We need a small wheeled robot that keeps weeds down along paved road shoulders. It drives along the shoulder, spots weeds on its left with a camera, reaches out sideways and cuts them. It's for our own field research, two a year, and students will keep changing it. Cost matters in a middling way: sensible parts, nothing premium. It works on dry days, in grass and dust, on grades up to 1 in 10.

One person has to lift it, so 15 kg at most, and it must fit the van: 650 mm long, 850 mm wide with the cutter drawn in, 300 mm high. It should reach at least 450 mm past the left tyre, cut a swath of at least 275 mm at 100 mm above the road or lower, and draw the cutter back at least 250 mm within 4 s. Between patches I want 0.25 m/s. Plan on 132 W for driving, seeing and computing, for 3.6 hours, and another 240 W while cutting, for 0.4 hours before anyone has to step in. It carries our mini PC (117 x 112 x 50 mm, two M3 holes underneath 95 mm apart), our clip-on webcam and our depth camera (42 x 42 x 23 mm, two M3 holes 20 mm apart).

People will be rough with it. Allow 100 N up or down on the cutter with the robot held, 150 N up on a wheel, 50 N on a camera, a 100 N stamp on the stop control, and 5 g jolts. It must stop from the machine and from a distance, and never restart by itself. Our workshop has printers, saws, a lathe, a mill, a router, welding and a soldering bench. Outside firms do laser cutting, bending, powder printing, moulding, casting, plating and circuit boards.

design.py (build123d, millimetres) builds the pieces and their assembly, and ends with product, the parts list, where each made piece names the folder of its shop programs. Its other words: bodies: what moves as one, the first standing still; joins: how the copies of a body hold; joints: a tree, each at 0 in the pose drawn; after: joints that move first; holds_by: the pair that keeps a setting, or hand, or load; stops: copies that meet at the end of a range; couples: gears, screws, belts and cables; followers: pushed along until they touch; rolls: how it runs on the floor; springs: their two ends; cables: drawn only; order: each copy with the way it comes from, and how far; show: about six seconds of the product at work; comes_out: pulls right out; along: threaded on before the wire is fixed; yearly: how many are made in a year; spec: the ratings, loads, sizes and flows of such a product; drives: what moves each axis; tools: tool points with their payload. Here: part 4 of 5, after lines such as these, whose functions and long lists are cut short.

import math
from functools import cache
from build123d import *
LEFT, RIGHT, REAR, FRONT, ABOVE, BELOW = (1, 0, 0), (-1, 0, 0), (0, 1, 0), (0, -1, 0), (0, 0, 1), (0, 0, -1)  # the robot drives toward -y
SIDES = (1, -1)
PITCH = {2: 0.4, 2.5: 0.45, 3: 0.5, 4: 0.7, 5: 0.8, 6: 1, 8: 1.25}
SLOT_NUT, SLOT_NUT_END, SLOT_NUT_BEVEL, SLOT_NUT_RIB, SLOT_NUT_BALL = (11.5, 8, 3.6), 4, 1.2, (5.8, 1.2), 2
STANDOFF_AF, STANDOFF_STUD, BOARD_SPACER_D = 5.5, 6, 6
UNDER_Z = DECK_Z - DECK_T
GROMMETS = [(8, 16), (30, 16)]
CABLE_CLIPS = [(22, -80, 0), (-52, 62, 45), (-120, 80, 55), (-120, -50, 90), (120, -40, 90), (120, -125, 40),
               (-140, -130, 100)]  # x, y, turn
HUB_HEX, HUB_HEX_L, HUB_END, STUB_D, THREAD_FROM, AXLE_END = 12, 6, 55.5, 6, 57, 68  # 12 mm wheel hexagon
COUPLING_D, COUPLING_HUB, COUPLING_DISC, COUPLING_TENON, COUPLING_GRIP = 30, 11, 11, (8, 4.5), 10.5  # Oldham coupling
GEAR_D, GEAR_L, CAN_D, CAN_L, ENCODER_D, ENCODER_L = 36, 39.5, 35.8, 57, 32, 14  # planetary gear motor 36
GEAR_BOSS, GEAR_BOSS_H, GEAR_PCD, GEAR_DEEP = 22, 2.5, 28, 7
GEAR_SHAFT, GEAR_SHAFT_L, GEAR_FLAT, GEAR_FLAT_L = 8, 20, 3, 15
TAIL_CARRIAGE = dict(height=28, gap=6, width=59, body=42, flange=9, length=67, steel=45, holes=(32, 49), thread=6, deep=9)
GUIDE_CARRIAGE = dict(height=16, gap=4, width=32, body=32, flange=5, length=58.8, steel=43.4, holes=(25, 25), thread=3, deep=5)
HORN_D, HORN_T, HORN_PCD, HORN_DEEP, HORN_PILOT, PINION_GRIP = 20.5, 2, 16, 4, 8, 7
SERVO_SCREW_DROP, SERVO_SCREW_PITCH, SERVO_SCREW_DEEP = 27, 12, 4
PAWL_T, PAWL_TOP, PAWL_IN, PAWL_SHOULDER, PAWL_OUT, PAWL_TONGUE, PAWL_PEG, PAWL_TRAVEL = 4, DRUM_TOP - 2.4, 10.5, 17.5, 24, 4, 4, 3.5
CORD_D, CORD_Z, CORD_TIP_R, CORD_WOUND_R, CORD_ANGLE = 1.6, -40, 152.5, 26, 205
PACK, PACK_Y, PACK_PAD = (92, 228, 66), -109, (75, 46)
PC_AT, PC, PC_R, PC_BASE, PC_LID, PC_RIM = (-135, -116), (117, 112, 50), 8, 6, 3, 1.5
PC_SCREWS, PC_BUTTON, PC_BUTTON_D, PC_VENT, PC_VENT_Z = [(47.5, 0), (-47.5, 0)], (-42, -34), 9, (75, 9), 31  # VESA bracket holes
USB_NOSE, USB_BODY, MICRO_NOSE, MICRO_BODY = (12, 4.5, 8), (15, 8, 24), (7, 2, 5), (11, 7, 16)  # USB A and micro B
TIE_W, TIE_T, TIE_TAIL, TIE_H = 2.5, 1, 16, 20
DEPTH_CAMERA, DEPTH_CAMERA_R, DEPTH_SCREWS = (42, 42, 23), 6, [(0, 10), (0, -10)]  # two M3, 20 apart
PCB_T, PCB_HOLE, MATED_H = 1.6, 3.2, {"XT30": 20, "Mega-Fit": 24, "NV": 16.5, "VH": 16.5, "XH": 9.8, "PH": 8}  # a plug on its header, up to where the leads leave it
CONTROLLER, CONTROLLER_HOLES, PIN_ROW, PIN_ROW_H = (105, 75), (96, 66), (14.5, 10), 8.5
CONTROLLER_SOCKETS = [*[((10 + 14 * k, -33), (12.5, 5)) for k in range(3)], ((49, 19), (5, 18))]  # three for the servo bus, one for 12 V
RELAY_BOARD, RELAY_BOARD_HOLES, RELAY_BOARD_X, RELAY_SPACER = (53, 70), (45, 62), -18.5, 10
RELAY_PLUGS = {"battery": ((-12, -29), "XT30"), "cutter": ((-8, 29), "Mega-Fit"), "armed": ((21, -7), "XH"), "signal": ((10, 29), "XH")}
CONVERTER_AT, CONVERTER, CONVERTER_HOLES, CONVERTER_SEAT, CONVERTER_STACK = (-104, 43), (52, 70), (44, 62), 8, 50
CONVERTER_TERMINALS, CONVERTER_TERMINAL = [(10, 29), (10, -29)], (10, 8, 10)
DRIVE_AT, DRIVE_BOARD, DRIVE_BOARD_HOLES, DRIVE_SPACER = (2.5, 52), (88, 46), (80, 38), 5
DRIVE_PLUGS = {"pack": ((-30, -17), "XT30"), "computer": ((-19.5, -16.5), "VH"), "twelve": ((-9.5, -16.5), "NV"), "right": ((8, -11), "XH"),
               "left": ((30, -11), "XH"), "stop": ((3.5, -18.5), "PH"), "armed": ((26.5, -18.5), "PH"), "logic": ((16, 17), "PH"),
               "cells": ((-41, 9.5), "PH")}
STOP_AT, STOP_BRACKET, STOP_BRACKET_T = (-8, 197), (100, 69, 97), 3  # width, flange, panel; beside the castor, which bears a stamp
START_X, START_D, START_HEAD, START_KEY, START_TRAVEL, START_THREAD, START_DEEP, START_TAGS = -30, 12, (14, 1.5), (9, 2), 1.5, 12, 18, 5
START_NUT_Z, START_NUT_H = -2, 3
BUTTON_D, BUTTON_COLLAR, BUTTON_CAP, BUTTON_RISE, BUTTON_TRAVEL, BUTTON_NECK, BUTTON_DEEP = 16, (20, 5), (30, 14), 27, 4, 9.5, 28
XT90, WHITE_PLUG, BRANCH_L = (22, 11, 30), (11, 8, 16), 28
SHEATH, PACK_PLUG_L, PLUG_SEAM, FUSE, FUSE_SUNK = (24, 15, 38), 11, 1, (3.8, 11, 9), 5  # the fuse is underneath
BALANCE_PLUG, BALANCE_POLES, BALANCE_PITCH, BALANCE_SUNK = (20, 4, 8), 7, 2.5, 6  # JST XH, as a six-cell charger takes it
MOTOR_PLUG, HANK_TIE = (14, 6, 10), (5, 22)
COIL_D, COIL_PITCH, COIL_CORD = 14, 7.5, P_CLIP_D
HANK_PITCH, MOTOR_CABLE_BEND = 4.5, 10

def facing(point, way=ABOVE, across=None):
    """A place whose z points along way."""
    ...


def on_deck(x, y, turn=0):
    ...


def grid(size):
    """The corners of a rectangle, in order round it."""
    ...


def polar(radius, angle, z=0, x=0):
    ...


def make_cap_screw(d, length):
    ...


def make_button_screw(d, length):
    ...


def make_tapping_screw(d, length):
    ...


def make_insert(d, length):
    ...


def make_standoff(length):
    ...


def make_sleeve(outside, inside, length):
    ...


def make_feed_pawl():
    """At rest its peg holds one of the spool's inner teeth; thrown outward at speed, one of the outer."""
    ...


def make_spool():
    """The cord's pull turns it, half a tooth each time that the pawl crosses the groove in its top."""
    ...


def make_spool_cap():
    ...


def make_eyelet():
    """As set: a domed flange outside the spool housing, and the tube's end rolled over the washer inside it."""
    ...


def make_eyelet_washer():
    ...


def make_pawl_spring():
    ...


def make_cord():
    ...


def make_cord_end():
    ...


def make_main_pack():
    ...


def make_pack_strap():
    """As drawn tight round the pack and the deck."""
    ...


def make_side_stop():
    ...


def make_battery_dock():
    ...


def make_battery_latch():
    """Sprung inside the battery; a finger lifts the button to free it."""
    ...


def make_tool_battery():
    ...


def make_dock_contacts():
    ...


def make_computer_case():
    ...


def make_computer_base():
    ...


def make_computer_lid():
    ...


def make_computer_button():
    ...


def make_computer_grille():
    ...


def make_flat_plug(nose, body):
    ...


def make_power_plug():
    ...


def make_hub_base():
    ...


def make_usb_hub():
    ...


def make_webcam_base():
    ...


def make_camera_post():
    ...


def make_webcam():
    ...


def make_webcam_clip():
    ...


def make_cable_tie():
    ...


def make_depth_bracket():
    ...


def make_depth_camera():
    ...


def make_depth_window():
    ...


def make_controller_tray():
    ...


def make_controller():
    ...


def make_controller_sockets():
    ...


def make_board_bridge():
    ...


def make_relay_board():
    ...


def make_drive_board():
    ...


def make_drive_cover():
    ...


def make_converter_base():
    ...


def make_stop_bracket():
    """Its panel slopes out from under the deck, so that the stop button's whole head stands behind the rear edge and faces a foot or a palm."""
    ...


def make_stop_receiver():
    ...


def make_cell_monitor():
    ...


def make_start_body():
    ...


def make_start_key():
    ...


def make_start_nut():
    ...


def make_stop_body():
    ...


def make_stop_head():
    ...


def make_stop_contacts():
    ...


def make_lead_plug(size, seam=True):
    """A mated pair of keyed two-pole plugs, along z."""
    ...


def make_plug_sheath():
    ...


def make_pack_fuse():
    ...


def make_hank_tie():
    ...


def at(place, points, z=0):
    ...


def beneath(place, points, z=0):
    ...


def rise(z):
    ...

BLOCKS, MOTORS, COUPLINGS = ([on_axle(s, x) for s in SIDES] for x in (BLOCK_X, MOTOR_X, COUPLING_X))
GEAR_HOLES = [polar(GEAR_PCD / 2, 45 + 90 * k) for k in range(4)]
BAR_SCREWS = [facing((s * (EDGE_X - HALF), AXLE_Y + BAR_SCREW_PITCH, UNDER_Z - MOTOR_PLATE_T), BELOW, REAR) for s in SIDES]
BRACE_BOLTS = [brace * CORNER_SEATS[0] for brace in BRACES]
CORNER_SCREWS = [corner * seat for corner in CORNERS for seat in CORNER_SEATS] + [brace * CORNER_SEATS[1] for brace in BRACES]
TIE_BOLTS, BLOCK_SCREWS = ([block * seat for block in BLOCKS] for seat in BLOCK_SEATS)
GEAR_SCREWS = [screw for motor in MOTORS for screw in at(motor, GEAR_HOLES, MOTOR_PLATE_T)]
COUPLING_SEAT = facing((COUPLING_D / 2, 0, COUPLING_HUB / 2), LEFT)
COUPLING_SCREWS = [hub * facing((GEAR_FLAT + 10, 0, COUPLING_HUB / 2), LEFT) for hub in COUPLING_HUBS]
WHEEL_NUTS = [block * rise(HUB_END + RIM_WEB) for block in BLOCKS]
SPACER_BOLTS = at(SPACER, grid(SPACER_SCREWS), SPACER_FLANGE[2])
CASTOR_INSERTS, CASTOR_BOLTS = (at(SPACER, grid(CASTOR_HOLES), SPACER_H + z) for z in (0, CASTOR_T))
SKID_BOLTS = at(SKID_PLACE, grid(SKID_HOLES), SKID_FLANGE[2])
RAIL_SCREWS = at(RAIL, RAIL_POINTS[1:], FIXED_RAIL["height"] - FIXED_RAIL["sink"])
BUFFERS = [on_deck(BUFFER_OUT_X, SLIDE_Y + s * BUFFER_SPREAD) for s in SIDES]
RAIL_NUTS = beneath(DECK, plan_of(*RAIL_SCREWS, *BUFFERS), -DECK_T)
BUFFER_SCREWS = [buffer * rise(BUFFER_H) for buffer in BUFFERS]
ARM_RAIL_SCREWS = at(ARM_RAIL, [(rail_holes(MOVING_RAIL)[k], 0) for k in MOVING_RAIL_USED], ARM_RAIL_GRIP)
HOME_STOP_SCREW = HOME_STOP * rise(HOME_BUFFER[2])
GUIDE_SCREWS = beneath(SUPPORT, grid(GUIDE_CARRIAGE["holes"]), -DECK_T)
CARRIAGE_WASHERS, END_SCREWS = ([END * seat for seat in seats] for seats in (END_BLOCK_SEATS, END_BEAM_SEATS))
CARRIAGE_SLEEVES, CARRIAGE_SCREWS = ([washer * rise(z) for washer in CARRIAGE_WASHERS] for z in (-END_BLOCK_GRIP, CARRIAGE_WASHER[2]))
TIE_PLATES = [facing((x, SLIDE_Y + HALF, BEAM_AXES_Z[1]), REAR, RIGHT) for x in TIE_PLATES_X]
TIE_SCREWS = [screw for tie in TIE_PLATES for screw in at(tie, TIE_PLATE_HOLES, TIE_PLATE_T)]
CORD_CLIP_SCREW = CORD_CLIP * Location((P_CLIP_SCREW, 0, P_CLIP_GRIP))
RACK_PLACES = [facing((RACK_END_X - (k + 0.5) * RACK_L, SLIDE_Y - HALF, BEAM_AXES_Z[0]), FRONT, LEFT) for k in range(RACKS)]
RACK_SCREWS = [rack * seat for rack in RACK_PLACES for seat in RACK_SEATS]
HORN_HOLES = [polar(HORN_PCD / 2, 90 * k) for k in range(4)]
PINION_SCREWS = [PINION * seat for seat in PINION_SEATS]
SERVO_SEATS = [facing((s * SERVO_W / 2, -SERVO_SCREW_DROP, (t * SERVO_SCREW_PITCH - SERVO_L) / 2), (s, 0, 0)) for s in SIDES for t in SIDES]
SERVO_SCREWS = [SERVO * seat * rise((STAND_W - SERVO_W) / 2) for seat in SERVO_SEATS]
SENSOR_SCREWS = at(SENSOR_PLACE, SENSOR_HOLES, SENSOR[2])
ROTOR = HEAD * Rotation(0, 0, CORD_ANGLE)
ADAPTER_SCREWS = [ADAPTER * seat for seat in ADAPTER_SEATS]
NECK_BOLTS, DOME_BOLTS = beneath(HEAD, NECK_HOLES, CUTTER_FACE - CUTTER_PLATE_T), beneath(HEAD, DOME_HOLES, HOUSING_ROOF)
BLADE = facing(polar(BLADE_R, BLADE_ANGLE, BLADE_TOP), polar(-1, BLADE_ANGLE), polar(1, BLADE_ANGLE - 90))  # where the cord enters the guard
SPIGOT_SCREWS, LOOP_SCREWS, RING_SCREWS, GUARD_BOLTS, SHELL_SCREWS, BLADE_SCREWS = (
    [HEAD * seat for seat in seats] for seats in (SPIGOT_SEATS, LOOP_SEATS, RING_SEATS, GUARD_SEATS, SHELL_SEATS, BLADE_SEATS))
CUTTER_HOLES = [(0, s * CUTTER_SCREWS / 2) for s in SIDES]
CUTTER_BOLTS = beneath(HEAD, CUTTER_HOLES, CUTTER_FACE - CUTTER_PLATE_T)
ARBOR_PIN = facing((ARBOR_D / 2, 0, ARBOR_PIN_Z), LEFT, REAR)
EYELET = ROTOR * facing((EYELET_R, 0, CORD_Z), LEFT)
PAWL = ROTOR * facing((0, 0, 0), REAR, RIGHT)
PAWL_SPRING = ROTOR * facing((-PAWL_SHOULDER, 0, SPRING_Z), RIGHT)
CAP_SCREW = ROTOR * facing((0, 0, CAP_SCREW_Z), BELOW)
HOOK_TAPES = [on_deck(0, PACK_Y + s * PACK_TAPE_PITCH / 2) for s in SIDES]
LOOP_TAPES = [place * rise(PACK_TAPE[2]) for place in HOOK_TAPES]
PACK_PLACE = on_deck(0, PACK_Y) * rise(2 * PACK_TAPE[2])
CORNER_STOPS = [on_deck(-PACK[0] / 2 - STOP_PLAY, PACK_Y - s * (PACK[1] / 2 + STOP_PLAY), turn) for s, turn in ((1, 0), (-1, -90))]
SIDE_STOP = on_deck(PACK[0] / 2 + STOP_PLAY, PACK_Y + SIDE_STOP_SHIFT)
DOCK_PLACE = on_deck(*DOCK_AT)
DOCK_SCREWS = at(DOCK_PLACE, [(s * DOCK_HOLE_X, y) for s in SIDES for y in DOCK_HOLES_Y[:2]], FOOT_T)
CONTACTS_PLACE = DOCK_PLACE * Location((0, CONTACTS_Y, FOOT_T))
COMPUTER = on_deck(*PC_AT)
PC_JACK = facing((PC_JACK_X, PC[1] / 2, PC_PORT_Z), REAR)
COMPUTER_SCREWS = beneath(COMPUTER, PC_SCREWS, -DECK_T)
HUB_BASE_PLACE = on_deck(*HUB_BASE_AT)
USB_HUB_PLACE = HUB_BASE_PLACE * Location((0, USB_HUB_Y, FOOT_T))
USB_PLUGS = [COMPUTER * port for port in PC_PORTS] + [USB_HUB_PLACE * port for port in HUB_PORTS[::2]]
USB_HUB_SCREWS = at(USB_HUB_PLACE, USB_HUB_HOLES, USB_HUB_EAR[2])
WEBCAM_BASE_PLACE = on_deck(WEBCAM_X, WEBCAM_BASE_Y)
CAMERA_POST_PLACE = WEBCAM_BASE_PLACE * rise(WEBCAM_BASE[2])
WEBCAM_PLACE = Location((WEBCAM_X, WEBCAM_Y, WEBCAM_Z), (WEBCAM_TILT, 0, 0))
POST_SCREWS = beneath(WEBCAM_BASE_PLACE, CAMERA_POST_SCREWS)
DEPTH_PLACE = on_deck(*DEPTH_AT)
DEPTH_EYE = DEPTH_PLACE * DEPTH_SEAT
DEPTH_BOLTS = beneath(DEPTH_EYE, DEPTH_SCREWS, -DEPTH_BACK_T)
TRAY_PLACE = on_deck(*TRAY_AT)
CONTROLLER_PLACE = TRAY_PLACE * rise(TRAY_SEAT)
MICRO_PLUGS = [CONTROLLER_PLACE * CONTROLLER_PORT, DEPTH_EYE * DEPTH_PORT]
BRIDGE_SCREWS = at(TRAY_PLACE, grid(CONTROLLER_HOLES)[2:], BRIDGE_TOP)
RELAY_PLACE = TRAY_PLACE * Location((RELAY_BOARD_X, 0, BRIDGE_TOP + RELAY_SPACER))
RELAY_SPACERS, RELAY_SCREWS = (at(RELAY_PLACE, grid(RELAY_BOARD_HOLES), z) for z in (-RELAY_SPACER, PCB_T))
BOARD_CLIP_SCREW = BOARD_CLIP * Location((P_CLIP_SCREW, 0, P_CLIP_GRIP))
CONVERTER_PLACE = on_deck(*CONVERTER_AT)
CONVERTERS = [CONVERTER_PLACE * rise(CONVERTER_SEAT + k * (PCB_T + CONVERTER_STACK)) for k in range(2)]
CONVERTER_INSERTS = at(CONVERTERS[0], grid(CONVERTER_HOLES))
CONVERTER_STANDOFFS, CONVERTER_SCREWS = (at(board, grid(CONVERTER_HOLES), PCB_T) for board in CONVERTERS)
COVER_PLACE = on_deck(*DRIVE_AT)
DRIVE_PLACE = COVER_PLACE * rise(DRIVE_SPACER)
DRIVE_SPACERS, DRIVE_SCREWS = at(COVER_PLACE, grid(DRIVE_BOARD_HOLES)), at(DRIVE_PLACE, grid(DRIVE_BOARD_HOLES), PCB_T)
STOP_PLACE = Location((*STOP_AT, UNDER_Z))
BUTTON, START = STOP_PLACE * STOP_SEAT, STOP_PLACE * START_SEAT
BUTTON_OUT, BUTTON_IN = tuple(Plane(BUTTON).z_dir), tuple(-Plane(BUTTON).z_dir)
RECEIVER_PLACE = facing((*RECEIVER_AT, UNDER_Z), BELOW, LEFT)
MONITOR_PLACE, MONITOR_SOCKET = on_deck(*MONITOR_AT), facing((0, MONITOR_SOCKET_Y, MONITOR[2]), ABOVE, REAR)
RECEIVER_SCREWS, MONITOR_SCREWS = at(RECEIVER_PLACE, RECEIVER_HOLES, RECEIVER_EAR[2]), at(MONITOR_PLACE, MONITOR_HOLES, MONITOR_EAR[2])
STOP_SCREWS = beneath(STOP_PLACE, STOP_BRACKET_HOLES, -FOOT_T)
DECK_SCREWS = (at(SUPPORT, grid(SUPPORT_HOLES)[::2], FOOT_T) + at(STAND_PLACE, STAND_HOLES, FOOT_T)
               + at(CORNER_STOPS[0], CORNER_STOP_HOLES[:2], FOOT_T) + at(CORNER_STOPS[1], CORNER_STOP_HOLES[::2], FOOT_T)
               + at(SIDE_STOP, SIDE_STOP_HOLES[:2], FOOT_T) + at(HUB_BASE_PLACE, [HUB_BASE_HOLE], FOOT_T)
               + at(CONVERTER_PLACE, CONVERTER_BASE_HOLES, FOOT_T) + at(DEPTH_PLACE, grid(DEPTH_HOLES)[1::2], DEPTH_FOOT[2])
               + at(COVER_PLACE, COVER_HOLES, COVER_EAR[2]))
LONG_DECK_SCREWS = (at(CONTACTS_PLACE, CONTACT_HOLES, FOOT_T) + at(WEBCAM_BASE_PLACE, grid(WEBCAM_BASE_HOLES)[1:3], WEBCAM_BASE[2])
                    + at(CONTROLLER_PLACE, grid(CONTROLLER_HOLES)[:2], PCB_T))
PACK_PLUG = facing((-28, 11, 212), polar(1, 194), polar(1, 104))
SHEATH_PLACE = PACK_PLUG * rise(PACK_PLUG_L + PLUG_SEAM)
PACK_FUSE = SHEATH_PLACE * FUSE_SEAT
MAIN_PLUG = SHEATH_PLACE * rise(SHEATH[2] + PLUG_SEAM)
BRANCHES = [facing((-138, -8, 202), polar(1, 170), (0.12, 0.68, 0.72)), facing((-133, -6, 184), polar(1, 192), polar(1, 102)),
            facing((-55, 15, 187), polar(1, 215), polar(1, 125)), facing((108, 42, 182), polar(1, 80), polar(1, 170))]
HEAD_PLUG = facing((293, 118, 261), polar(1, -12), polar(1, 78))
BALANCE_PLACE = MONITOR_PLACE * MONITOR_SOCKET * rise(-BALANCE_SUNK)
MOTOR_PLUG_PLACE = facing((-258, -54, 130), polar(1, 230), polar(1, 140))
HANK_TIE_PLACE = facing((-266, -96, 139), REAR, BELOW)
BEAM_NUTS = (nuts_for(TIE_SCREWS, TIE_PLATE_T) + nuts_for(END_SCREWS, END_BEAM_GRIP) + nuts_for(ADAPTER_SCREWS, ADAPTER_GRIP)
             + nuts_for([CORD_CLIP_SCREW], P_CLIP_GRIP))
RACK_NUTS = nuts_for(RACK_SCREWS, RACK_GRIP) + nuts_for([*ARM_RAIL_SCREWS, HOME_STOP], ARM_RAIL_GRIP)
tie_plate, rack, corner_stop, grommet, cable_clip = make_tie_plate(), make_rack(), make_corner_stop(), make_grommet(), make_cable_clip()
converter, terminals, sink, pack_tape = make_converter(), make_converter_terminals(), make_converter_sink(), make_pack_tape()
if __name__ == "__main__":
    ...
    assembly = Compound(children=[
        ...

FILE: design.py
        EYELET * make_eyelet(),  # Eyelet-1
        EYELET * make_eyelet_washer(),  # Eyelet washer-1
        ROTOR * make_spool(),  # Spool-1
        ROTOR * make_cord(),  # Cord-1
        ROTOR * make_cord_end(),  # Cord end-1
        PAWL * make_feed_pawl(),  # Feed pawl-1
        PAWL_SPRING * make_pawl_spring(),  # Pawl spring-1
        ROTOR * make_spool_cap(),  # Spool cap-1
        CAP_SCREW * make_cap_screw(5, 16),  # Spool screw-1
        *[place * make_button_screw(4, 6) for place in CUTTER_BOLTS],  # Cutter motor screw
        *[place * make_tapping_screw(2.9, 9.5) for place in NECK_BOLTS],  # Cutter plate screw
        *[place * make_tapping_screw(2.9, 16) for place in DOME_BOLTS],  # Dome screw
        *[place * make_tapping_screw(4.2, 13) for place in SPIGOT_SCREWS],  # Spigot screw
        *[place * make_tapping_screw(3.5, 16) for place in SHELL_SCREWS],  # Shell screw
        *[place * make_tapping_screw(2.9, 22) for place in LOOP_SCREWS],  # Loop screw
        *[place * make_tapping_screw(2.9, 9.5) for place in RING_SCREWS],  # Ring screw
        *[place * make_tapping_screw(3.5, 16) for place in GUARD_BOLTS],  # Guard screw
        *[place * make_tapping_screw(2.9, 6.5) for place in BLADE_SCREWS],  # Blade screw
        PACK_PLACE * make_main_pack(),  # Main pack-1
        on_deck(0, PACK_Y) * make_pack_strap(),  # Pack strap-1
        *[place * pack_tape for place in HOOK_TAPES],  # Hook tape
        *[place * pack_tape for place in LOOP_TAPES],  # Loop tape
        *[place * corner_stop for place in CORNER_STOPS],  # Corner stop
        SIDE_STOP * make_side_stop(),  # Side stop-1
        DOCK_PLACE * make_battery_dock(),  # Battery dock-1
        CONTACTS_PLACE * make_dock_contacts(),  # Dock contacts-1
        DOCK_PLACE * make_tool_battery(),  # Tool battery-1
        DOCK_PLACE * make_battery_latch(),  # Battery latch-1
        *[place * make_button_screw(3, 8) for place in DOCK_SCREWS],  # Dock screw
        COMPUTER * make_computer_case(),  # Computer case-1
        COMPUTER * make_computer_base(),  # Computer base-1
        COMPUTER * make_computer_lid(),  # Computer lid-1
        COMPUTER * Location((*PC_BUTTON, PC[2] - PC_LID)) * make_computer_button(),  # Computer button-1
        COMPUTER * facing((0, 4 - PC[1] / 2, PC_VENT_Z), FRONT, LEFT) * make_computer_grille(),  # Computer grille-1
        *[place * make_cap_screw(3, 8) for place in COMPUTER_SCREWS],  # Computer screw
        HUB_BASE_PLACE * make_hub_base(),  # Hub base-1
        USB_HUB_PLACE * make_usb_hub(),  # USB hub-1
        *[place * make_cap_screw(3, 10) for place in USB_HUB_SCREWS],  # USB hub screw
        *[place * make_flat_plug(USB_NOSE, USB_BODY) for place in USB_PLUGS],  # USB plug
        *[place * make_flat_plug(MICRO_NOSE, MICRO_BODY) for place in MICRO_PLUGS],  # Micro plug
        COMPUTER * PC_JACK * make_power_plug(),  # Power plug-1
        WEBCAM_BASE_PLACE * make_webcam_base(),  # Webcam base-1
        CAMERA_POST_PLACE * make_camera_post(),  # Camera post-1
        *[place * make_tapping_screw(3.5, 16) for place in POST_SCREWS],  # Camera post screw
        WEBCAM_PLACE * make_webcam(),  # Webcam-1
        CAMERA_POST_PLACE * make_webcam_clip(),  # Webcam clip-1
        CAMERA_POST_PLACE * rise(TIE_H) * make_cable_tie(),  # Cable tie-1
        DEPTH_PLACE * make_depth_bracket(),  # Depth bracket-1
        DEPTH_EYE * make_depth_camera(),  # Depth camera-1
        DEPTH_EYE * make_depth_window(),  # Depth camera window-1
        *[place * make_button_screw(3, 8) for place in DEPTH_BOLTS],  # Depth camera screw
        TRAY_PLACE * make_controller_tray(),  # Controller tray-1
        CONTROLLER_PLACE * make_controller(),  # Controller-1
        CONTROLLER_PLACE * make_controller_sockets(),  # Controller sockets-1
        TRAY_PLACE * make_board_bridge(),  # Board bridge-1
        *[place * make_cap_screw(3, 35) for place in BRIDGE_SCREWS],  # Bridge screw
        RELAY_PLACE * make_relay_board(),  # Relay board-1
        *[place * make_sleeve(BOARD_SPACER_D, PCB_HOLE, RELAY_SPACER) for place in RELAY_SPACERS],  # Long spacer
        *[place * make_tapping_screw(2.9, 22) for place in RELAY_SCREWS],  # Relay board screw
        CONVERTER_PLACE * make_converter_base(),  # Converter base-1
        *[place * converter for place in CONVERTERS],  # Converter
        *[place * terminals for place in CONVERTERS],  # Converter terminals
        *[place * sink for place in CONVERTERS],  # Converter heat sink

        *[place * make_insert(3, 4) for place in CONVERTER_INSERTS],  # Converter insert
        *[place * make_standoff(CONVERTER_STACK) for place in CONVERTER_STANDOFFS],  # Standoff
        *[place * make_button_screw(3, 6) for place in CONVERTER_SCREWS],  # Converter screw
        DRIVE_PLACE * make_drive_board(),  # Drive board-1
        COVER_PLACE * make_drive_cover(),  # Drive cover-1
        *[place * make_sleeve(BOARD_SPACER_D, PCB_HOLE, DRIVE_SPACER) for place in DRIVE_SPACERS],  # Short spacer
        *[place * make_button_screw(3, 10) for place in DRIVE_SCREWS],  # Drive board screw
        STOP_PLACE * make_stop_bracket(),  # Stop bracket-1
        BUTTON * make_stop_body(),  # Stop body-1
        BUTTON * make_stop_head(),  # Stop head-1
        BUTTON * rise(-STOP_BRACKET_T - 4) * make_sleeve(BUTTON_COLLAR[0], BUTTON_D, 4),  # Stop nut-1
        BUTTON * make_stop_contacts(),  # Stop contacts-1
        START * make_start_body(),  # Start body-1
        START * make_start_key(),  # Start key-1
        START * rise(-STOP_BRACKET_T - START_NUT_Z) * make_start_nut(),  # Start nut-1
        *[place * make_cap_screw(4, 8) for place in STOP_SCREWS],  # Stop bracket screw
        RECEIVER_PLACE * make_stop_receiver(),  # Stop receiver-1
        *[place * make_cap_screw(3, 6) for place in RECEIVER_SCREWS],  # Receiver screw
        MONITOR_PLACE * make_cell_monitor(),  # Cell monitor-1
        *[place * make_cap_screw(3, 6) for place in MONITOR_SCREWS],  # Monitor screw
        *[place * make_cap_screw(3, 8) for place in DECK_SCREWS],  # Deck screw
        *[place * make_cap_screw(3, 12) for place in LONG_DECK_SCREWS],  # Long deck screw
        PACK_PLUG * make_lead_plug((*XT90[:2], PACK_PLUG_L), False),  # Pack plug-1
        SHEATH_PLACE * make_plug_sheath(),  # Plug sheath-1
        PACK_FUSE * make_pack_fuse(),  # Pack fuse-1
        MAIN_PLUG * make_lead_plug(XT90),  # Main plug-1
        HEAD_PLUG * make_lead_plug(WHITE_PLUG),  # Head plug-1
        BALANCE_PLACE * make_lead_plug(BALANCE_PLUG, False),  # Balance plug-1
        MOTOR_PLUG_PLACE * make_lead_plug(MOTOR_PLUG),  # Motor plug-1
        HANK_TIE_PLACE * make_hank_tie(),  # Hank tie-1
    ])


# ================================================================ The product

def copies(name, *numbers):
    return [f"{name}-{n}" for n in numbers]


def every(name, places):
    return copies(name, *range(1, len(places) + 1))


def made(folder, material, finish, **more):
    return {"folder": folder, "material": material, "finish": finish, **more}


def bought(name, material, finish, grams, **more):
    return {"bought": name, "material": material, "finish": finish, "grams": grams, **more}


def standard(name, finish="blackened steel"):
    return {"bought": name, "finish": finish}


def thread(d, place, depth, male=False, pitch=None):
    return {"male": male, "d": d, "pitch": pitch or PITCH[d], "from": list(place.position), "to": list((place * rise(-depth)).position)}


def slot_nut(d):
    return bought(f"T-nut with sprung ball for profile 20, slot 6, M{d}, steel", "mild steel", "zinc steel", 2.4,
                  threads=[thread(d, rise(SLOT_NUT_RIB[1]), SLOT_NUT_RIB[1] + SLOT_NUT[2])])


def standoff(length, grams):
    return bought(f"male-female hexagon standoff M3 x {length} + 6, 5.5 across flats, brass", "brass", "brass", grams,
                  threads=[thread(3, rise(0), STANDOFF_STUD, male=True), thread(3, rise(length), min(STANDOFF_STUD, length - 1))])


def carriage_threads(size):
    return [thread(size["thread"], place, size["deep"]) for place in at(Location(), grid(size["holes"]), size["height"])]


PINK, BLUE, WHITE = "#e6c3df plastic", "#2a68c8 plastic", "#f0f0f2 plastic"
BLACK, GREEN, YELLOW = "#23262b plastic", "#7fbf45 plastic", "#efc35a plastic"
RED_LEAD, BLACK_LEAD, BLUE_LEAD, WHITE_LEAD, YELLOW_LEAD, PINK_LEAD, GREY_LEAD = (f"{colour} rubber"
        for colour in ("#b5403a", "black", "#3f74c4", "white", "#e0cf7a", "#c98a8a", "grey"))
BRIGHT, PROFILE_ALLOY = "stainless steel", "aluminium 6063-T6"
GEAR_MOTOR = "planetary gear motor 36 mm, 24 V, 60 rpm, 3 N m, encoder"
WHEEL = "off-road wheel 110 x 48 with 12 mm hexagon and 6 mm bore"
CASTOR_UNIT = "swivel castor with 75 x 25 rubber wheel, 100 high, plate 77 x 67, 60 kg"
BIG_GUIDE = "profile rail and carriage 20, low flanged, tapped M6, 400 long, 10.3 kN"
SMALL_GUIDE = "profile rail and carriage miniature 15, long, 380 long, 6.37 kN"
SERVO_UNIT = "bus servo 28.5 x 46.5 x 34, 12 V, 77 rpm, 3 N m stall, 212:1 gearbox, absolute encoder"
COUPLING_UNIT = "Oldham coupling 30 x 33, two D bores 8, 7 N m, 14 N m peak"
CUTTER_UNIT = "brushed DC motor 795, 24 V, 9000 rpm, 200 W, cross-drilled shaft, thermal cut-out"
CORD_UNIT = "nylon trimmer line 1.6 mm, 4 m"
TAPE_UNIT = "self-adhesive hook and loop tape 25 x 80, woven nylon, acrylic adhesive, 3 mm mated, pull-off 5 N/cm2"
TOOL_PACK_UNIT = "lithium-ion tool battery 24 V 5 Ah with protection board, thermistor and sprung latch"
COMPUTER_UNIT = "mini PC 117 x 112 x 50, 19 V 65 W"
CONTROLLER_UNIT = "robot controller board 105 x 75, 12 V, with inertial sensor"
CONVERTER_UNIT = "step-down converter module 52 x 70, 5 A, adjustable"
WEBCAM_UNIT = "USB webcam 5 V with clip"
DEPTH_UNIT = "USB depth camera 42 x 42 x 23, 5 V"
EYELET_UNIT = "brass eyelet 5 x 9.5 and its washer, set through 1.6 mm"
STOP_UNIT = "latching emergency stop button for a 16 mm hole, two NC contacts, 5 A"
START_UNIT = "panel push button 12 mm, momentary, raised, 2 A"

PIECES = {
    "Deck": made("deck", "aluminium 5052-H32", "aluminium"),
    "Wheel bar": made("wheel_bar", PROFILE_ALLOY, "aluminium"),
    "Wheel post": made("wheel_post", PROFILE_ALLOY, "aluminium"),
    "Lower beam": made("lower_beam", PROFILE_ALLOY, "aluminium"),
    "Middle beam": made("middle_beam", PROFILE_ALLOY, "aluminium"),
    "Upper beam": made("upper_beam", PROFILE_ALLOY, "aluminium"),
    "Corner block": made("corner_block", "aluminium 6061-T6", "aluminium"),
    "Motor plate": made("motor_plate", "aluminium 5052-H32", "aluminium"),
    "Axle": made("axle", "alloy steel 42CrMo4", "zinc steel", threads=[thread(6, rise(AXLE_END), AXLE_END - THREAD_FROM, male=True)]),
    "Wheel block": made("wheel_block", "PETG", BLUE),
    "Castor spacer": made("castor_spacer", "PETG", PINK),
    "Rear skid": made("rear_skid", "PETG", PINK),
    "Carriage support": made("carriage_support", "PETG", PINK),
    "End block": made("end_block", "PETG", BLACK),
    "Tie plate": made("tie_plate", "PETG", WHITE),
    "Rack": made("rack", "PETG", BLACK),
    "Pinion": made("pinion", "PETG", "#4fd0a0 plastic"),
    "Servo stand": made("servo_stand", "PETG", BLUE),
    "Head adapter": made("head_adapter", "PETG", PINK),
    "Head housing": made("head_housing", "PA12", GREEN),
    "Head loop": made("head_loop", "PA12", GREEN),
    "Front shell": made("front_shell", "PA12", BLACK),
    "Rear shell": made("rear_shell", "PA12", BLACK),
    "Head ring": made("head_ring", "PA12", "#c9ccd2 plastic"),
    "Guard": made("guard", "PA12", BLACK),
    "Cord blade": made("cord_blade", "stainless steel 420", BRIGHT),
    "Cutter plate": made("cutter_plate", "aluminium 5052-H32", "aluminium"),
    "Arbor": made("arbor", "aluminium 6061-T6", "aluminium"),
    "Spool housing": made("spool_housing", "PA12", BLACK),
    "Spool": made("spool", "PA12", BLACK),
    "Spool cap": made("spool_cap", "PA12", BLACK),
    "Feed pawl": made("feed_pawl", "stainless steel 304", BRIGHT),
    "Pawl spring": made("pawl_spring", "stainless steel 304", BRIGHT),
    "Corner stop": made("corner_stop", "PETG", PINK),
    "Side stop": made("side_stop", "PETG", PINK),
    "Battery dock": made("battery_dock", "PETG", BLACK),
    "Hub base": made("hub_base", "PETG", WHITE),
    "Webcam base": made("webcam_base", "PETG", PINK),
    "Camera post": made("camera_post", "PETG", BLUE),
    "Depth bracket": made("depth_bracket", "PETG", PINK),
    "Controller tray": made("controller_tray", "PETG", WHITE),
    "Board bridge": made("board_bridge", "PETG", BLUE),
    "Converter base": made("converter_base", "PETG", PINK),
    "Drive cover": made("drive_cover", "PETG", WHITE),
    "Relay board": made("relay_board", "FR4", "#2f7d55 plastic"),
    "Drive board": made("drive_board", "FR4", "#2f7d55 plastic"),
    "Stop bracket": made("stop_bracket", "PETG", YELLOW),

    "Tyre": bought(WHEEL, "rubber", "black rubber", 130),
    "Rim": bought(WHEEL, "PA6", BLACK, 45),
    "Gearbox": bought(GEAR_MOTOR, "steel and zinc", "steel", 182, threads=[thread(3, Location(hole), GEAR_DEEP) for hole in GEAR_HOLES]),
    "Wheel motor": bought(GEAR_MOTOR, "zinc steel", "grey zinc steel", 227),
    "Gear shaft": bought(GEAR_MOTOR, "steel C45", "steel", 11),
    "Coupling hub": bought(COUPLING_UNIT, "aluminium", "aluminium", 21, threads=[thread(4, COUPLING_SEAT, COUPLING_D / 2 - GEAR_FLAT)]),
    "Coupling disc": bought(COUPLING_UNIT, "acetal", BLACK, 8),
    "Axle shim": bought("shim ring 8 x 10 x 0.5, steel", "steel", "steel", 0.1),
    "Circlip": bought("shaft circlip DIN 471 8 x 0.8, groove 7.6 x 0.9", "spring steel", "blackened steel", 0.235, flexible=True),
    "Bearing outer ring": {"bought": "BEARING 688"},
    "Bearing inner ring": {"bought": "BEARING 688"},
    "Castor plate": bought(CASTOR_UNIT, "zinc steel", "zinc steel", 150),
    "Castor fork": bought(CASTOR_UNIT, "zinc steel", "zinc steel", 200),
    "Castor wheel": bought(CASTOR_UNIT, "rubber", "grey", 90),
    "Fixed rail": bought(BIG_GUIDE, "bearing steel", "ground steel", 830),
    "Tail carriage": bought(BIG_GUIDE, "bearing steel", "ground steel", 290, threads=carriage_threads(TAIL_CARRIAGE)),
    "Tail wipers": bought(BIG_GUIDE, "acetal", BLACK, 20),
    "Moving rail": bought(SMALL_GUIDE, "bearing steel", "ground steel", 400),
    "Guide carriage": bought(SMALL_GUIDE, "bearing steel", "ground steel", 85, threads=carriage_threads(GUIDE_CARRIAGE)),
    "Guide wipers": bought(SMALL_GUIDE, "acetal", BLACK, 7),
    "Carriage sleeve": bought("compression limiter sleeve for M6, 8 x 16, bore 6.4, steel", "mild steel", "zinc steel", 2.3),
    "Carriage washer": bought("small washer ISO 7092 M6, 6.4 x 11 x 1.6, steel", "mild steel", "blackened steel", 0.8),
    "Buffer": bought("rubber buffer bush 11 x 12 with steel sleeve, bore 5", "rubber", "black rubber", 2),
    "Home buffer": bought("rubber buffer bush 6 x 10 with steel sleeve, bore 3", "rubber", "black rubber", 0.6),
    "Home sensor": bought("inductive proximity sensor 10 x 12 x 27, sensing at its nose, 4 mm, 5 V, NPN", "PBT", BLACK, 15),
    "Servo": bought(SERVO_UNIT, "aluminium and plastic", BLACK, 76, threads=[thread(2.5, seat, SERVO_SCREW_DEEP) for seat in SERVO_SEATS]),
    "Servo horn": bought(SERVO_UNIT, "aluminium", "black anodised aluminium", 6,
                         threads=[thread(2, place, HORN_DEEP) for place in at(Location(), HORN_HOLES, HORN_T)]),
    "Cutter motor": bought(CUTTER_UNIT, "zinc steel", "grey zinc steel", 366,
                           threads=[thread(4, place, 6) for place in beneath(Location(), CUTTER_HOLES)]),
    "Cutter shaft": bought(CUTTER_UNIT, "steel C45", "steel", 14),
    "Arbor pin": bought("slotted spring pin ISO 8752 2 x 16, heavy duty, 2.82 kN", "spring steel", "blackened steel", 0.236, flexible=True),
    "Eyelet": bought(EYELET_UNIT, "brass", "brass", 0.23, set=True),
    "Eyelet washer": bought(EYELET_UNIT, "brass", "brass", 0.08),
    "Cord": bought(CORD_UNIT, "PA6", "#c8d84a plastic", 9), "Cord end": bought(CORD_UNIT, "PA6", "#c8d84a plastic", 0.3),
    "Main pack": bought("lithium polymer pack 6S 22.2 V 25 Ah 25C, 92 x 228 x 66", "lithium polymer", "#3a3d44 plastic", 2840),
    "Pack strap": bought("hook and loop strap 25 x 450 with buckle, nylon, 250 N", "nylon fabric", BLACK, 10),
    "Hook tape": bought(TAPE_UNIT, "nylon fabric", BLACK, 1.3), "Loop tape": bought(TAPE_UNIT, "nylon fabric", BLACK, 1.3),
    "Tool battery": bought(TOOL_PACK_UNIT, "ABS", "#2b2e35 plastic", 740), "Battery latch": bought(TOOL_PACK_UNIT, "ABS", BLACK, 8),
    "Dock contacts": bought("tool battery terminal block, two blades, 24 V 20 A", "PA6", BLACK, 10),
    "Computer case": bought(COMPUTER_UNIT, "aluminium", "aluminium", 480),
    "Computer base": bought(COMPUTER_UNIT, "steel", BLACK, 110, threads=[thread(3, place, 5) for place in beneath(Location(), PC_SCREWS)]),
    "Computer lid": bought(COMPUTER_UNIT, "ABS", "#1b1d22 plastic", 35),
    "Computer button": bought(COMPUTER_UNIT, "aluminium", "chrome", 1),
    "Computer grille": bought(COMPUTER_UNIT, "ABS", BLACK, 2),
    "USB hub": bought("USB hub 5 V, three ports, with ears", "ABS", "#3a3d44 plastic", 35),
    "USB plug": bought("USB A plug on its cable", "PVC", BLACK, 6),
    "Micro plug": bought("micro USB plug on its cable", "PVC", BLACK, 3),
    "Power plug": bought("DC plug 5.5 x 2.5 on its leads, 19 V 5 A", "PVC", BLACK, 6),
    "Webcam": bought(WEBCAM_UNIT, "ABS", "#2b2e35 plastic", 60),
    "Webcam clip": bought(WEBCAM_UNIT, "ABS", BLACK, 40),
    "Cable tie": bought("nylon cable tie 2.5 wide, 180 long, tail left on", "PA6", BLACK, 0.6),
    "Depth camera": bought(DEPTH_UNIT, "aluminium", "aluminium", 56,
                           threads=[thread(3, place, 5) for place in beneath(Location(), DEPTH_SCREWS)]),
    "Depth camera window": bought(DEPTH_UNIT, "glass", "#4a4a48 plastic", 4),
    "Controller": bought(CONTROLLER_UNIT, "FR4", "#1d2636 plastic", 55),
    "Controller sockets": bought(CONTROLLER_UNIT, "PA6", "#ece6d8 plastic", 5),
    "Converter": bought(CONVERTER_UNIT, "FR4", "#3d4352 plastic", 50),
    "Converter terminals": bought(CONVERTER_UNIT, "PA6", BLUE, 10),
    "Converter heat sink": bought(CONVERTER_UNIT, "aluminium", "aluminium", 10),
    "Stop body": bought(STOP_UNIT, "pa6", "black plastic", 5,
                        threads=[thread(BUTTON_D, rise(-0.5), BUTTON_NECK - 0.5, male=True, pitch=1)]),
    "Stop head": bought(STOP_UNIT, "pa6", "red plastic", 6),
    "Stop nut": bought(STOP_UNIT, "pa6", "grey plastic", 1.5, threads=[thread(BUTTON_D, rise(4), 4, pitch=1)]),
    "Stop contacts": bought(STOP_UNIT, "pa6", "grey plastic", 5),
    "Start body": bought(START_UNIT, "stainless steel", BRIGHT, 5, threads=[thread(START_D, rise(0), START_THREAD, male=True, pitch=0.75)]),
    "Start key": bought(START_UNIT, "stainless steel", GREEN, 0.8),
    "Start nut": bought(START_UNIT, "brass", "chrome", 1.1, threads=[thread(START_D, rise(START_NUT_Z), START_NUT_H, pitch=0.75)]),
    "Stop receiver": bought("fail-safe radio stop receiver 12 to 30 V, two relay contacts 2 A, sold with its hand-held sender", "ABS", BLACK, 60),
    "Cell monitor": bought("six-cell lithium protection monitor with thermistor, JST XH socket and 30 V cut-out contact", "ABS", BLACK, 12),
    "Pack plug": bought("XT90 socket on the pack's leads, 90 A", "PA6", YELLOW, 6),
    "Plug sheath": bought("XT90 adapter with a mini blade fuse holder, in a shrink sleeve, 30 A", "PA6", BLACK, 14),
    "Pack fuse": bought("mini blade fuse 15 A 32 V, breaking 1000 A", "PA6", BLUE, 0.6),
    "Main plug": bought("XT90 plug pair, 90 A", "PA6", YELLOW, 15),
    "Head plug": bought("two-pole latching plug pair, 20 A", "PA6", WHITE, 3),
    "Motor plug": bought("six-pole keyed plug pair, 3 A", "PA6", WHITE, 1),
    "Balance plug": bought("seven-pole keyed plug JST XH on the pack's balance leads, 3 A", "PA6", WHITE, 0.7),
    "Hank tie": bought("nylon cable tie 2.5 wide, 100 long, tail cut off", "PA6", BLACK, 0.2),
    "Grommet": bought("push-in rubber bush for a 16 mm hole in a 4 mm panel, bore 12", "rubber", "black rubber", 1),
    "Cable clip": bought("self-adhesive cable clip 22 x 20, nylon", "PA6", BLACK, 1),
    "Cord clip": bought("nylon P-clip 7 mm, 10 wide, M4, black", "PA6", BLACK, 0.7, flexible=True),
    "Long spacer": bought("round spacer M3 x 10, bore 3.2, outside 6, nylon", "PA6", WHITE, 0.2),
    "Short spacer": bought("round spacer M3 x 5, bore 3.2, outside 6, nylon", "PA6", WHITE, 0.1),

    # The set screws, the spool screw and all screws in slot nuts have a nylon locking patch
    "Bar nut": slot_nut(4), "Post nut": slot_nut(4), "Beam nut": slot_nut(4), "Small beam nut": slot_nut(3),
    "Standoff": standoff(CONVERTER_STACK, 11),
    "Castor insert": {"bought": "INSERT M8x12"}, "Converter insert": {"bought": "INSERT M3x4"},
    "Wheel nut": standard("ISO7040 M6", BRIGHT), "Rail nut": standard("ISO7040 M5", BRIGHT),
    "Coupling set screw": standard("ISO4026 M4x10"), "Brace bolt": standard("ISO4762 M4x18"),
    "Bar screw": standard("ISO4762 M4x12"), "Corner screw": standard("ISO4762 M4x10", BRIGHT), "Post bolt": standard("ISO4762 M4x35"),
    "Block screw": standard("ISO4762 M4x16"), "Gearbox screw": standard("ISO4762 M3x8"),
    "Castor bolt": standard("ISO4762 M8x14", BRIGHT), "Spacer screw": standard("ISO4762 M4x10", BRIGHT),
    "Skid screw": standard("ISO4762 M4x10", BRIGHT),
    "Rail screw": standard("ISO4762 M5x20"), "Home buffer screw": standard("ISO4762 M3x20"), "Buffer screw": standard("ISO4762 M5x25"),
    "Sensor screw": standard("ISO4762 M3x16"), "Guide screw": standard("ISO4762 M3x20"), "Moving rail screw": standard("ISO4762 M3x10"),
    "Tie screw": standard("ISO4762 M4x12"), "Carriage screw": standard("ISO4762 M6x25"), "End screw": standard("ISO7380 M4x12", BRIGHT),
    "Rack screw": standard("ISO7380 M3x12", BRIGHT), "Pinion screw": standard("ISO4762 M2x10"),
    "Servo screw": standard("ISO4762 M2.5x8", BRIGHT),
    "Adapter screw": standard("ISO7380 M4x10", BRIGHT), "Spool screw": standard("ISO4762 M5x16", BRIGHT),
    "Cutter motor screw": standard("ISO7380 M4x6"), "Cutter plate screw": standard("TAPPING 2.9x9.5"), "Dome screw": standard("TAPPING 2.9x16"),
    "Cord clip screw": standard("ISO7380 M4x8", BRIGHT), "Board clip screw": standard("TAPPING 4.2x13"),
    "Spigot screw": standard("TAPPING 4.2x13"), "Shell screw": standard("TAPPING 3.5x16"), "Loop screw": standard("TAPPING 2.9x22", BRIGHT),
    "Ring screw": standard("TAPPING 2.9x9.5"), "Guard screw": standard("TAPPING 3.5x16"),
    "Blade screw": standard("TAPPING 2.9x6.5", BRIGHT),
    "Dock screw": standard("ISO7380 M3x8", BRIGHT), "Computer screw": standard("ISO4762 M3x8"), "USB hub screw": standard("ISO4762 M3x10"),
    "Camera post screw": standard("TAPPING 3.5x16"), "Depth camera screw": standard("ISO7380 M3x8", BRIGHT),
    "Bridge screw": standard("ISO4762 M3x35"),
    "Relay board screw": standard("TAPPING 2.9x22", BRIGHT), "Converter screw": standard("ISO7380 M3x6", BRIGHT),
    "Drive board screw": standard("ISO7380 M3x10", BRIGHT),
    "Stop bracket screw": standard("ISO4762 M4x8"), "Deck screw": standard("ISO4762 M3x8"), "Long deck screw": standard("ISO4762 M3x12"),
    "Receiver screw": standard("ISO4762 M3x6"), "Monitor screw": standard("ISO4762 M3x6"),
}


def wheel_body(n):
    return ([f"{name}-{n}" for name in ("Tyre", "Rim", "Axle", "Axle shim", "Circlip", "Wheel nut", "Gear shaft", "Coupling disc")]
            + [f"{name}-{k}" for name in ("Bearing inner ring", "Coupling hub", "Coupling set screw") for k in (2 * n - 1, 2 * n)])


ARM = ([f"{name}-1" for name in ("Lower beam", "Middle beam", "Upper beam", "Tail carriage", "Tail wipers", "Moving rail", "End block",
                                 "Head adapter", "Head housing", "Front shell",
                                 "Rear shell", "Head loop", "Head ring", "Guard", "Cord blade", "Cutter motor", "Cutter plate", "Head plug",
                                 "Cord clip", "Cord clip screw", "Home buffer", "Home buffer screw")]
       + [copy for name, places in (("Beam nut", BEAM_NUTS), ("Small beam nut", RACK_NUTS), ("Moving rail screw", ARM_RAIL_SCREWS),
                                    ("Tie plate", TIE_PLATES), ("Tie screw", TIE_SCREWS),
                                    ("Carriage sleeve", CARRIAGE_SLEEVES), ("Carriage washer", CARRIAGE_WASHERS),
                                    ("Carriage screw", CARRIAGE_SCREWS), ("End screw", END_SCREWS), ("Rack", RACK_PLACES),
                                    ("Rack screw", RACK_SCREWS), ("Adapter screw", ADAPTER_SCREWS),
                                    ("Cutter motor screw", CUTTER_BOLTS), ("Spigot screw", SPIGOT_SCREWS), ("Shell screw", SHELL_SCREWS),
                                    ("Loop screw", LOOP_SCREWS), ("Cutter plate screw", NECK_BOLTS), ("Dome screw", DOME_BOLTS),
                                    ("Ring screw", RING_SCREWS), ("Guard screw", GUARD_BOLTS), ("Blade screw", BLADE_SCREWS))
          for copy in every(name, places)])
CUTTER = [f"{name}-1" for name in ("Spool housing", "Cutter shaft", "Arbor", "Arbor pin", "Eyelet", "Eyelet washer", "Cord end",
                                   "Pawl spring", "Spool cap", "Spool screw")]


# ---- Order of assembly

def put(names, way=ABOVE, travel=60):
    return {"put": names.split(", ") if isinstance(names, str) else names, "from": list(way), "travel": travel}


def first(names):
    return {"put": names.split(", ")}


def group(name, steps, way, travel):
    return [{"group": name, "steps": steps}, put(f"@{name}", way, travel)]


def drive(name, places, *numbers, travel=45):
    """Screws and plugs go in along their own axes; those that share a direction, in one step."""
    ways = {}
    for n in numbers or range(1, len(places) + 1):
        ways.setdefault(tuple(round(v, 4) + 0 for v in Plane(places[n - 1]).z_dir), []).append(f"{name}-{n}")
    return [put(names, way, travel) for way, names in ways.items()]


def wheel_corner(n):
    out, back, two = (SIDES[n - 1], 0, 0), (-SIDES[n - 1], 0, 0), (2 * n - 1, 2 * n)
    return [
        *group(f"bar {n}", [first(f"Wheel bar-{n}"), put(copies("Bar nut", n, 2 + n, 4 + n, 6 + n), REAR, 70)], ABOVE, 30),
        put(f"Motor plate-{n}", BELOW, 30), *drive("Bar screw", BAR_SCREWS, n),
        *group(f"post {n}", [first(f"Wheel post-{n}"), put(copies("Post nut", n, 2 + n, 4 + n), ABOVE, 80),
                             put(f"Corner block-{n}", REAR, 30), *drive("Corner screw", CORNER_SCREWS, two[0])], out, 40),
        *drive("Corner screw", CORNER_SCREWS, two[1]),
        put(f"Corner block-{2 + n}", BELOW, 60), *drive("Brace bolt", BRACE_BOLTS, n), *drive("Corner screw", CORNER_SCREWS, 4 + n),
        put(f"Gearbox-{n}, Wheel motor-{n}, Gear shaft-{n}", back, 30), *drive("Gearbox screw", GEAR_SCREWS, *range(4 * n - 3, 4 * n + 1)),
        put([*copies("Coupling hub", *two), f"Coupling disc-{n}"], out, 40),
        *group(f"wheel block {n}", [first(f"Wheel block-{n}"), put(f"Bearing outer ring-{two[0]}, Bearing inner ring-{two[0]}", back, 20),
                                    put(f"Bearing outer ring-{two[1]}, Bearing inner ring-{two[1]}", out, 20), put(f"Axle-{n}", out, 80),
                                    put(f"Axle shim-{n}", back, 20), put(f"Circlip-{n}", back, 20)], out, 40),
        *drive("Post bolt", TIE_BOLTS, n), *drive("Block screw", BLOCK_SCREWS, n), *drive("Coupling set screw", COUPLING_SCREWS, *two, travel=14),
        put(f"Rim-{n}, Tyre-{n}", out, 60), *drive("Wheel nut", WHEEL_NUTS, n),
    ]


ARM_STEPS = [
    first("Lower beam-1"), put(copies("Beam nut", 1, 4, 7, 8) + every("Small beam nut", RACK_NUTS), LEFT, 520),
    put("Moving rail-1, Guide carriage-1, Guide wipers-1", BELOW, 30), *drive("Moving rail screw", ARM_RAIL_SCREWS),
    put("Home buffer-1", BELOW, 20), *drive("Home buffer screw", [HOME_STOP_SCREW]),
    # The lengths of rack butt end to end, which sets the pitch; their tongues in the slot set the mesh.
    *[put(name, FRONT, 30) for name in every("Rack", RACK_PLACES)], *drive("Rack screw", RACK_SCREWS),
    put("Middle beam-1", ABOVE, 30), put(copies("Beam nut", 2, 5, 12), LEFT, 270), put("Upper beam-1", ABOVE, 30),
    put(copies("Beam nut", 3, 6, 9, 10, 11), LEFT, 250),
    put(every("Tie plate", TIE_PLATES), REAR, 30), *drive("Tie screw", TIE_SCREWS),
    put("Cord clip-1", REAR, 20), *drive("Cord clip screw", [CORD_CLIP_SCREW]),
]
MOTOR_STEPS = [
    first("Rear shell-1"),
    *group("cutter motor", [first("Cutter motor-1, Cutter shaft-1"), put("Cutter plate-1", BELOW, 30),
                            *drive("Cutter motor screw", CUTTER_BOLTS),
                            put("Arbor-1", BELOW, 30), *drive("Arbor pin", [ROTOR * ARBOR_PIN], travel=20)], FRONT, 60),
    put("Front shell-1", FRONT, 60), *drive("Shell screw", SHELL_SCREWS), *drive("Cutter plate screw", NECK_BOLTS),
]
PAWL_SPRING_STEP = {"put": ["Pawl spring-1"], "path": [list(polar(PAWL_SHOULDER - PAWL_IN, CORD_ANGLE)), [0, 0, -40]]}
HEAD_STEPS = [
    first("Head housing-1"), put("Head adapter-1", RIGHT, 30), *drive("Spigot screw", SPIGOT_SCREWS),
    *group("motor shell", MOTOR_STEPS, ABOVE, 170), *drive("Dome screw", DOME_BOLTS, travel=90),
    put("Head loop-1", ABOVE, 90), *drive("Loop screw", LOOP_SCREWS, travel=70),
    put("Head ring-1", BELOW, 60), *drive("Ring screw", RING_SCREWS),
    *group("guard", [first("Guard-1"), put("Cord blade-1", Plane(BLADE).z_dir, 30), *drive("Blade screw", BLADE_SCREWS)], BELOW, 60),
    *drive("Guard screw", GUARD_BOLTS),
    *group("spool housing", [first("Spool housing-1"), put("Eyelet washer-1", polar(-1, CORD_ANGLE), 6),
                             put("Eyelet-1", polar(1, CORD_ANGLE), 6), PAWL_SPRING_STEP, put("Feed pawl-1", BELOW, 40)], BELOW, 80),
    # The cord is wound on the bench, and its end is threaded as the spool goes in
    put("Spool-1", BELOW, 60), {"put": ["Cord-1"], "in_place": "wound"}, {"put": ["Cord end-1"], "in_place": "threaded"},
    put("Spool cap-1", BELOW, 40),
    *drive("Spool screw", [CAP_SCREW]),
]
ORDER = [
    first("Deck-1"), put(every("Grommet", GROMMETS), ABOVE, 20), put(every("Cable clip", CABLE_CLIPS), BELOW, 20), *wheel_corner(1),
    *wheel_corner(2),
    *group("castor spacer", [first("Castor spacer-1"), *drive("Castor insert", CASTOR_INSERTS)], BELOW, 30),
    *drive("Spacer screw", SPACER_BOLTS),
    put("Castor plate-1, Castor fork-1, Castor wheel-1", BELOW, 30), *drive("Castor bolt", CASTOR_BOLTS, travel=20),
    put("Rear skid-1", BELOW, 30), *drive("Skid screw", SKID_BOLTS),
    *group("stop button", [first("Stop bracket-1"), put("Stop body-1, Stop head-1", BUTTON_OUT, 30), put("Stop nut-1", BUTTON_IN, 30),
                           put("Stop contacts-1", BUTTON_IN, 30), put("Start body-1, Start key-1", BUTTON_OUT, 30),
                           put("Start nut-1", BUTTON_IN, 30)], BELOW, 30),
    *drive("Stop bracket screw", STOP_SCREWS), put("Stop receiver-1", BELOW, 30), *drive("Receiver screw", RECEIVER_SCREWS),
    put("Home sensor-1"), *drive("Sensor screw", SENSOR_SCREWS),
    put("Fixed rail-1"), *drive("Rail screw", RAIL_SCREWS), put("Tail carriage-1, Tail wipers-1", RIGHT, 100),
    put(every("Buffer", BUFFERS)), *drive("Buffer screw", BUFFER_SCREWS), *drive("Rail nut", RAIL_NUTS),
    put("Carriage support-1"), *drive("Deck screw", DECK_SCREWS, 1, 2),
    *group("arm", ARM_STEPS, ABOVE, 60), *drive("Guide screw", GUIDE_SCREWS), put("End block-1"),
    *drive("Carriage sleeve", CARRIAGE_SLEEVES), *drive("Carriage washer", CARRIAGE_WASHERS), *drive("Carriage screw", CARRIAGE_SCREWS),
    *drive("End screw", END_SCREWS),
    *group("slide drive", [first("Servo stand-1"), put("Servo-1, Servo horn-1"), *drive("Servo screw", SERVO_SCREWS),
                           put("Pinion-1", REAR, 20), *drive("Pinion screw", PINION_SCREWS)], ABOVE, 100),
    *drive("Deck screw", DECK_SCREWS, 3, 4),
    *group("head", HEAD_STEPS, LEFT, 130), *drive("Adapter screw", ADAPTER_SCREWS),

    put(every("Corner stop", CORNER_STOPS) + ["Side stop-1", "Hub base-1"]),
    *group("converter base", [first("Converter base-1"), *drive("Converter insert", CONVERTER_INSERTS)], ABOVE, 60),
    put(every("Short spacer", DRIVE_SPACERS)), put("Drive board-1"), *drive("Drive board screw", DRIVE_SCREWS),
    *group("depth camera", [first("Depth bracket-1"), put("Depth camera-1, Depth camera window-1", Plane(DEPTH_EYE).z_dir, 40),
                            *drive("Depth camera screw", DEPTH_BOLTS)], ABOVE, 60),
    *drive("Deck screw", DECK_SCREWS, *range(5, len(DECK_SCREWS) - 1), travel=20),
    put("USB hub-1"), *drive("USB hub screw", USB_HUB_SCREWS), put("Cell monitor-1"), *drive("Monitor screw", MONITOR_SCREWS),
    put("Converter-1, Converter terminals-1, Converter heat sink-1"), *drive("Standoff", CONVERTER_STANDOFFS),
    put("Converter-2, Converter terminals-2, Converter heat sink-2"), *drive("Converter screw", CONVERTER_SCREWS),
    put("Computer case-1, Computer base-1, Computer lid-1, Computer button-1, Computer grille-1"),
    *drive("Computer screw", COMPUTER_SCREWS),
    put("Battery dock-1"), *drive("Dock screw", DOCK_SCREWS), put("Dock contacts-1"),
    *group("webcam base", [first("Webcam base-1"), put("Camera post-1"), *drive("Camera post screw", POST_SCREWS)], ABOVE, 60),
    put("Controller tray-1"), put("Controller-1, Controller sockets-1"), *drive("Long deck screw", LONG_DECK_SCREWS),
    put("Board bridge-1"), *drive("Bridge screw", BRIDGE_SCREWS), put(every("Long spacer", RELAY_SPACERS)), put("Relay board-1"),
    *drive("Relay board screw", RELAY_SCREWS), put("Cord clip-2", REAR, 12), *drive("Board clip screw", [BOARD_CLIP_SCREW], travel=15),
    put("Webcam-1, Webcam clip-1"), {"put": ["Cable tie-1"], "in_place": "tied"},
    *drive("USB plug", USB_PLUGS, travel=10), *drive("Micro plug", MICRO_PLUGS, travel=8),
    *drive("Power plug", [COMPUTER * PC_JACK], travel=11),
    # The harness is plugged in before the drive board is covered.
    put("Drive cover-1"), *drive("Deck screw", DECK_SCREWS, len(DECK_SCREWS) - 1, len(DECK_SCREWS), travel=20),
    put("Head plug-1, Motor plug-1"),
    {"put": ["Hank tie-1"], "in_place": "tied"},
    put("Tool battery-1, Battery latch-1", FRONT, 120),
    # The strips go on the pack mated, and it is pressed down between its stops, so that hooks and loops lie in line.
    *group("main pack", [first("Main pack-1"), *[put(f"Loop tape-{n}, Hook tape-{n}", BELOW, 20) for n in (1, 2)]], ABOVE, 80),
    {"put": ["Pack strap-1"], "in_place": "tied"},
    put("Balance plug-1", ABOVE, 10), put("Pack plug-1, Main plug-1"),
    *group("fuse holder", [first("Plug sheath-1"), *drive("Pack fuse", [PACK_FUSE], travel=10)], ABOVE, 60),
]

# ---- Cables

def terminal(place, point, z, turn=0):
    """Where leads leave a part: z along them, x from the minus to the plus lead."""
    return place * Location((*point, z), (0, 0, turn))


def inlet(plug):
    return plug * facing((0, 0, 0), BELOW, LEFT)


def course(start, points, end):
    """Points with their directions, from one terminal to the other."""
    spots = [start.position, *map(Vector, points), end.position]
    steps = [b - a for a, b in zip(spots, spots[1:])]
    ways = [(a * (b.length / a.length) + b * (a.length / b.length)).normalized() for a, b in zip(steps, steps[1:])]
    return list(zip(spots, [Plane(start).z_dir, *ways, -Plane(end).z_dir]))


def listed(d, finish, stations, on_frame):
    return {"d": d, "finish": finish,
            "through": [["frame" if k < on_frame else "arm", [round(v, 2) for v in spot], [round(v, 3) for v in way]]
                        for k, (spot, way) in enumerate(stations)]}


def cable(d, finish, start, points, end, on_frame=math.inf):
    return [listed(d, finish, course(start, points, end), on_frame)]


def leads(d, start, points, end, finishes=(RED_LEAD, BLACK_LEAD), pitches=(4, 4), on_frame=math.inf):
    """Leads side by side, the plus lead first, twisted so that each meets its own pole."""
    stations, sides = course(start, points, end), [Plane(start).x_dir]
    for _, way in stations[1:]:
        sides.append((sides[-1] - way * sides[-1].dot(way)).normalized())
    pole = Plane(end).x_dir
    twist = math.degrees(math.atan2(sides[-1].cross(pole).dot(stations[-1][1]), sides[-1].dot(pole))) / (len(stations) - 1)
    gaps = [pitches[0], *[d + 0.4] * len(points), pitches[1]]
    shifts = [side.rotate(Axis((0, 0, 0), way), k * twist) * gap for k, (side, (_, way), gap) in enumerate(zip(sides, stations, gaps))]
    return [listed(d, finish, [(spot + shift * ((len(finishes) - 1) / 2 - n), way) for (spot, way), shift in zip(stations, shifts)],
                   on_frame) for n, finish in enumerate(finishes)]


def run_on(*courses):
    """Leads that run unbroken from one course into the next."""
    return [{**runs[0], "through": [station for run in runs for station in run["through"]]} for runs in zip(*courses)]


def coil(spine):
    """Four points to a turn of a cord that is wound round the spine."""
    line, side, points = Edge.make_spline(spine), Vector(LEFT), []
    count = 4 * round(line.length / COIL_PITCH)
    for k in range(count + 1):
        way = line.tangent_at(k / count)
        side = (side - way * side.dot(way)).normalized()
        points.append(line.position_at(k / count) + side.rotate(Axis((0, 0, 0), way), 90 * k) * COIL_D / 2)
    return points


def hank(middle, radii, turn, start, turns, stack=1):
    """Spare cable in flat oval loops, eight points to a loop; they stack up or down, and run clockwise if turns is negative."""
    angles = [start + math.copysign(45, turns) * k for k in range(8 * abs(turns) + 1)]
    return [(Location(middle, (0, 0, turn)) * Location((polar(radii[0], a)[0], polar(radii[1], a)[1], stack * HANK_PITCH * k / 8))).position
            for k, a in enumerate(angles)]


def into_bush(plug, x, y):
    """A half circle from an upright plug to the front, then down through the deck."""
    u, v, z = plug.position
    arc = [polar(MOTOR_CABLE_BEND, angle) for angle in (45, 90, 135, 180)]
    return [(u, v - MOTOR_CABLE_BEND + dy, z + dz) for dy, dz, _ in arc] + [(x, y, UNDER_Z + 1)]


DRIVE_J, RELAY_J = ({name: terminal(board, point, PCB_T + MATED_H[kind], turn) for name, (point, kind) in plugs.items()}
                    for board, plugs, turn in ((DRIVE_PLACE, DRIVE_PLUGS, 180), (RELAY_PLACE, RELAY_PLUGS, 0)))
(LOW_IN, LOW_OUT), (HIGH_IN, HIGH_OUT) = ([terminal(board, point, PCB_T + CONVERTER_TERMINAL[2]) for point in CONVERTER_TERMINALS]
                                          for board in CONVERTERS)
PINS = [terminal(CONTROLLER_PLACE, (PIN_ROW[0], PIN_ROW[1] + y), PCB_T + PIN_ROW_H, 90) for y in (22, 10, -4, -20, -12)]
SOCKETS = [terminal(CONTROLLER_PLACE, point, PCB_T + 2, 90 * (size[1] > size[0])) for point, size in CONTROLLER_SOCKETS]
BRANCH_IN, BRANCH_OUT = [inlet(place) for place in BRANCHES], [place * rise(BRANCH_L) for place in BRANCHES]
USB_ENDS, MICRO_ENDS = [plug * rise(USB_BODY[2]) for plug in USB_PLUGS], [plug * rise(MICRO_BODY[2]) for plug in MICRO_PLUGS]
MOTOR_ENDS = [motor * facing((0, -7, -GEAR_L - CAN_L - ENCODER_L - 4.5), BELOW, LEFT) for motor in MOTORS]
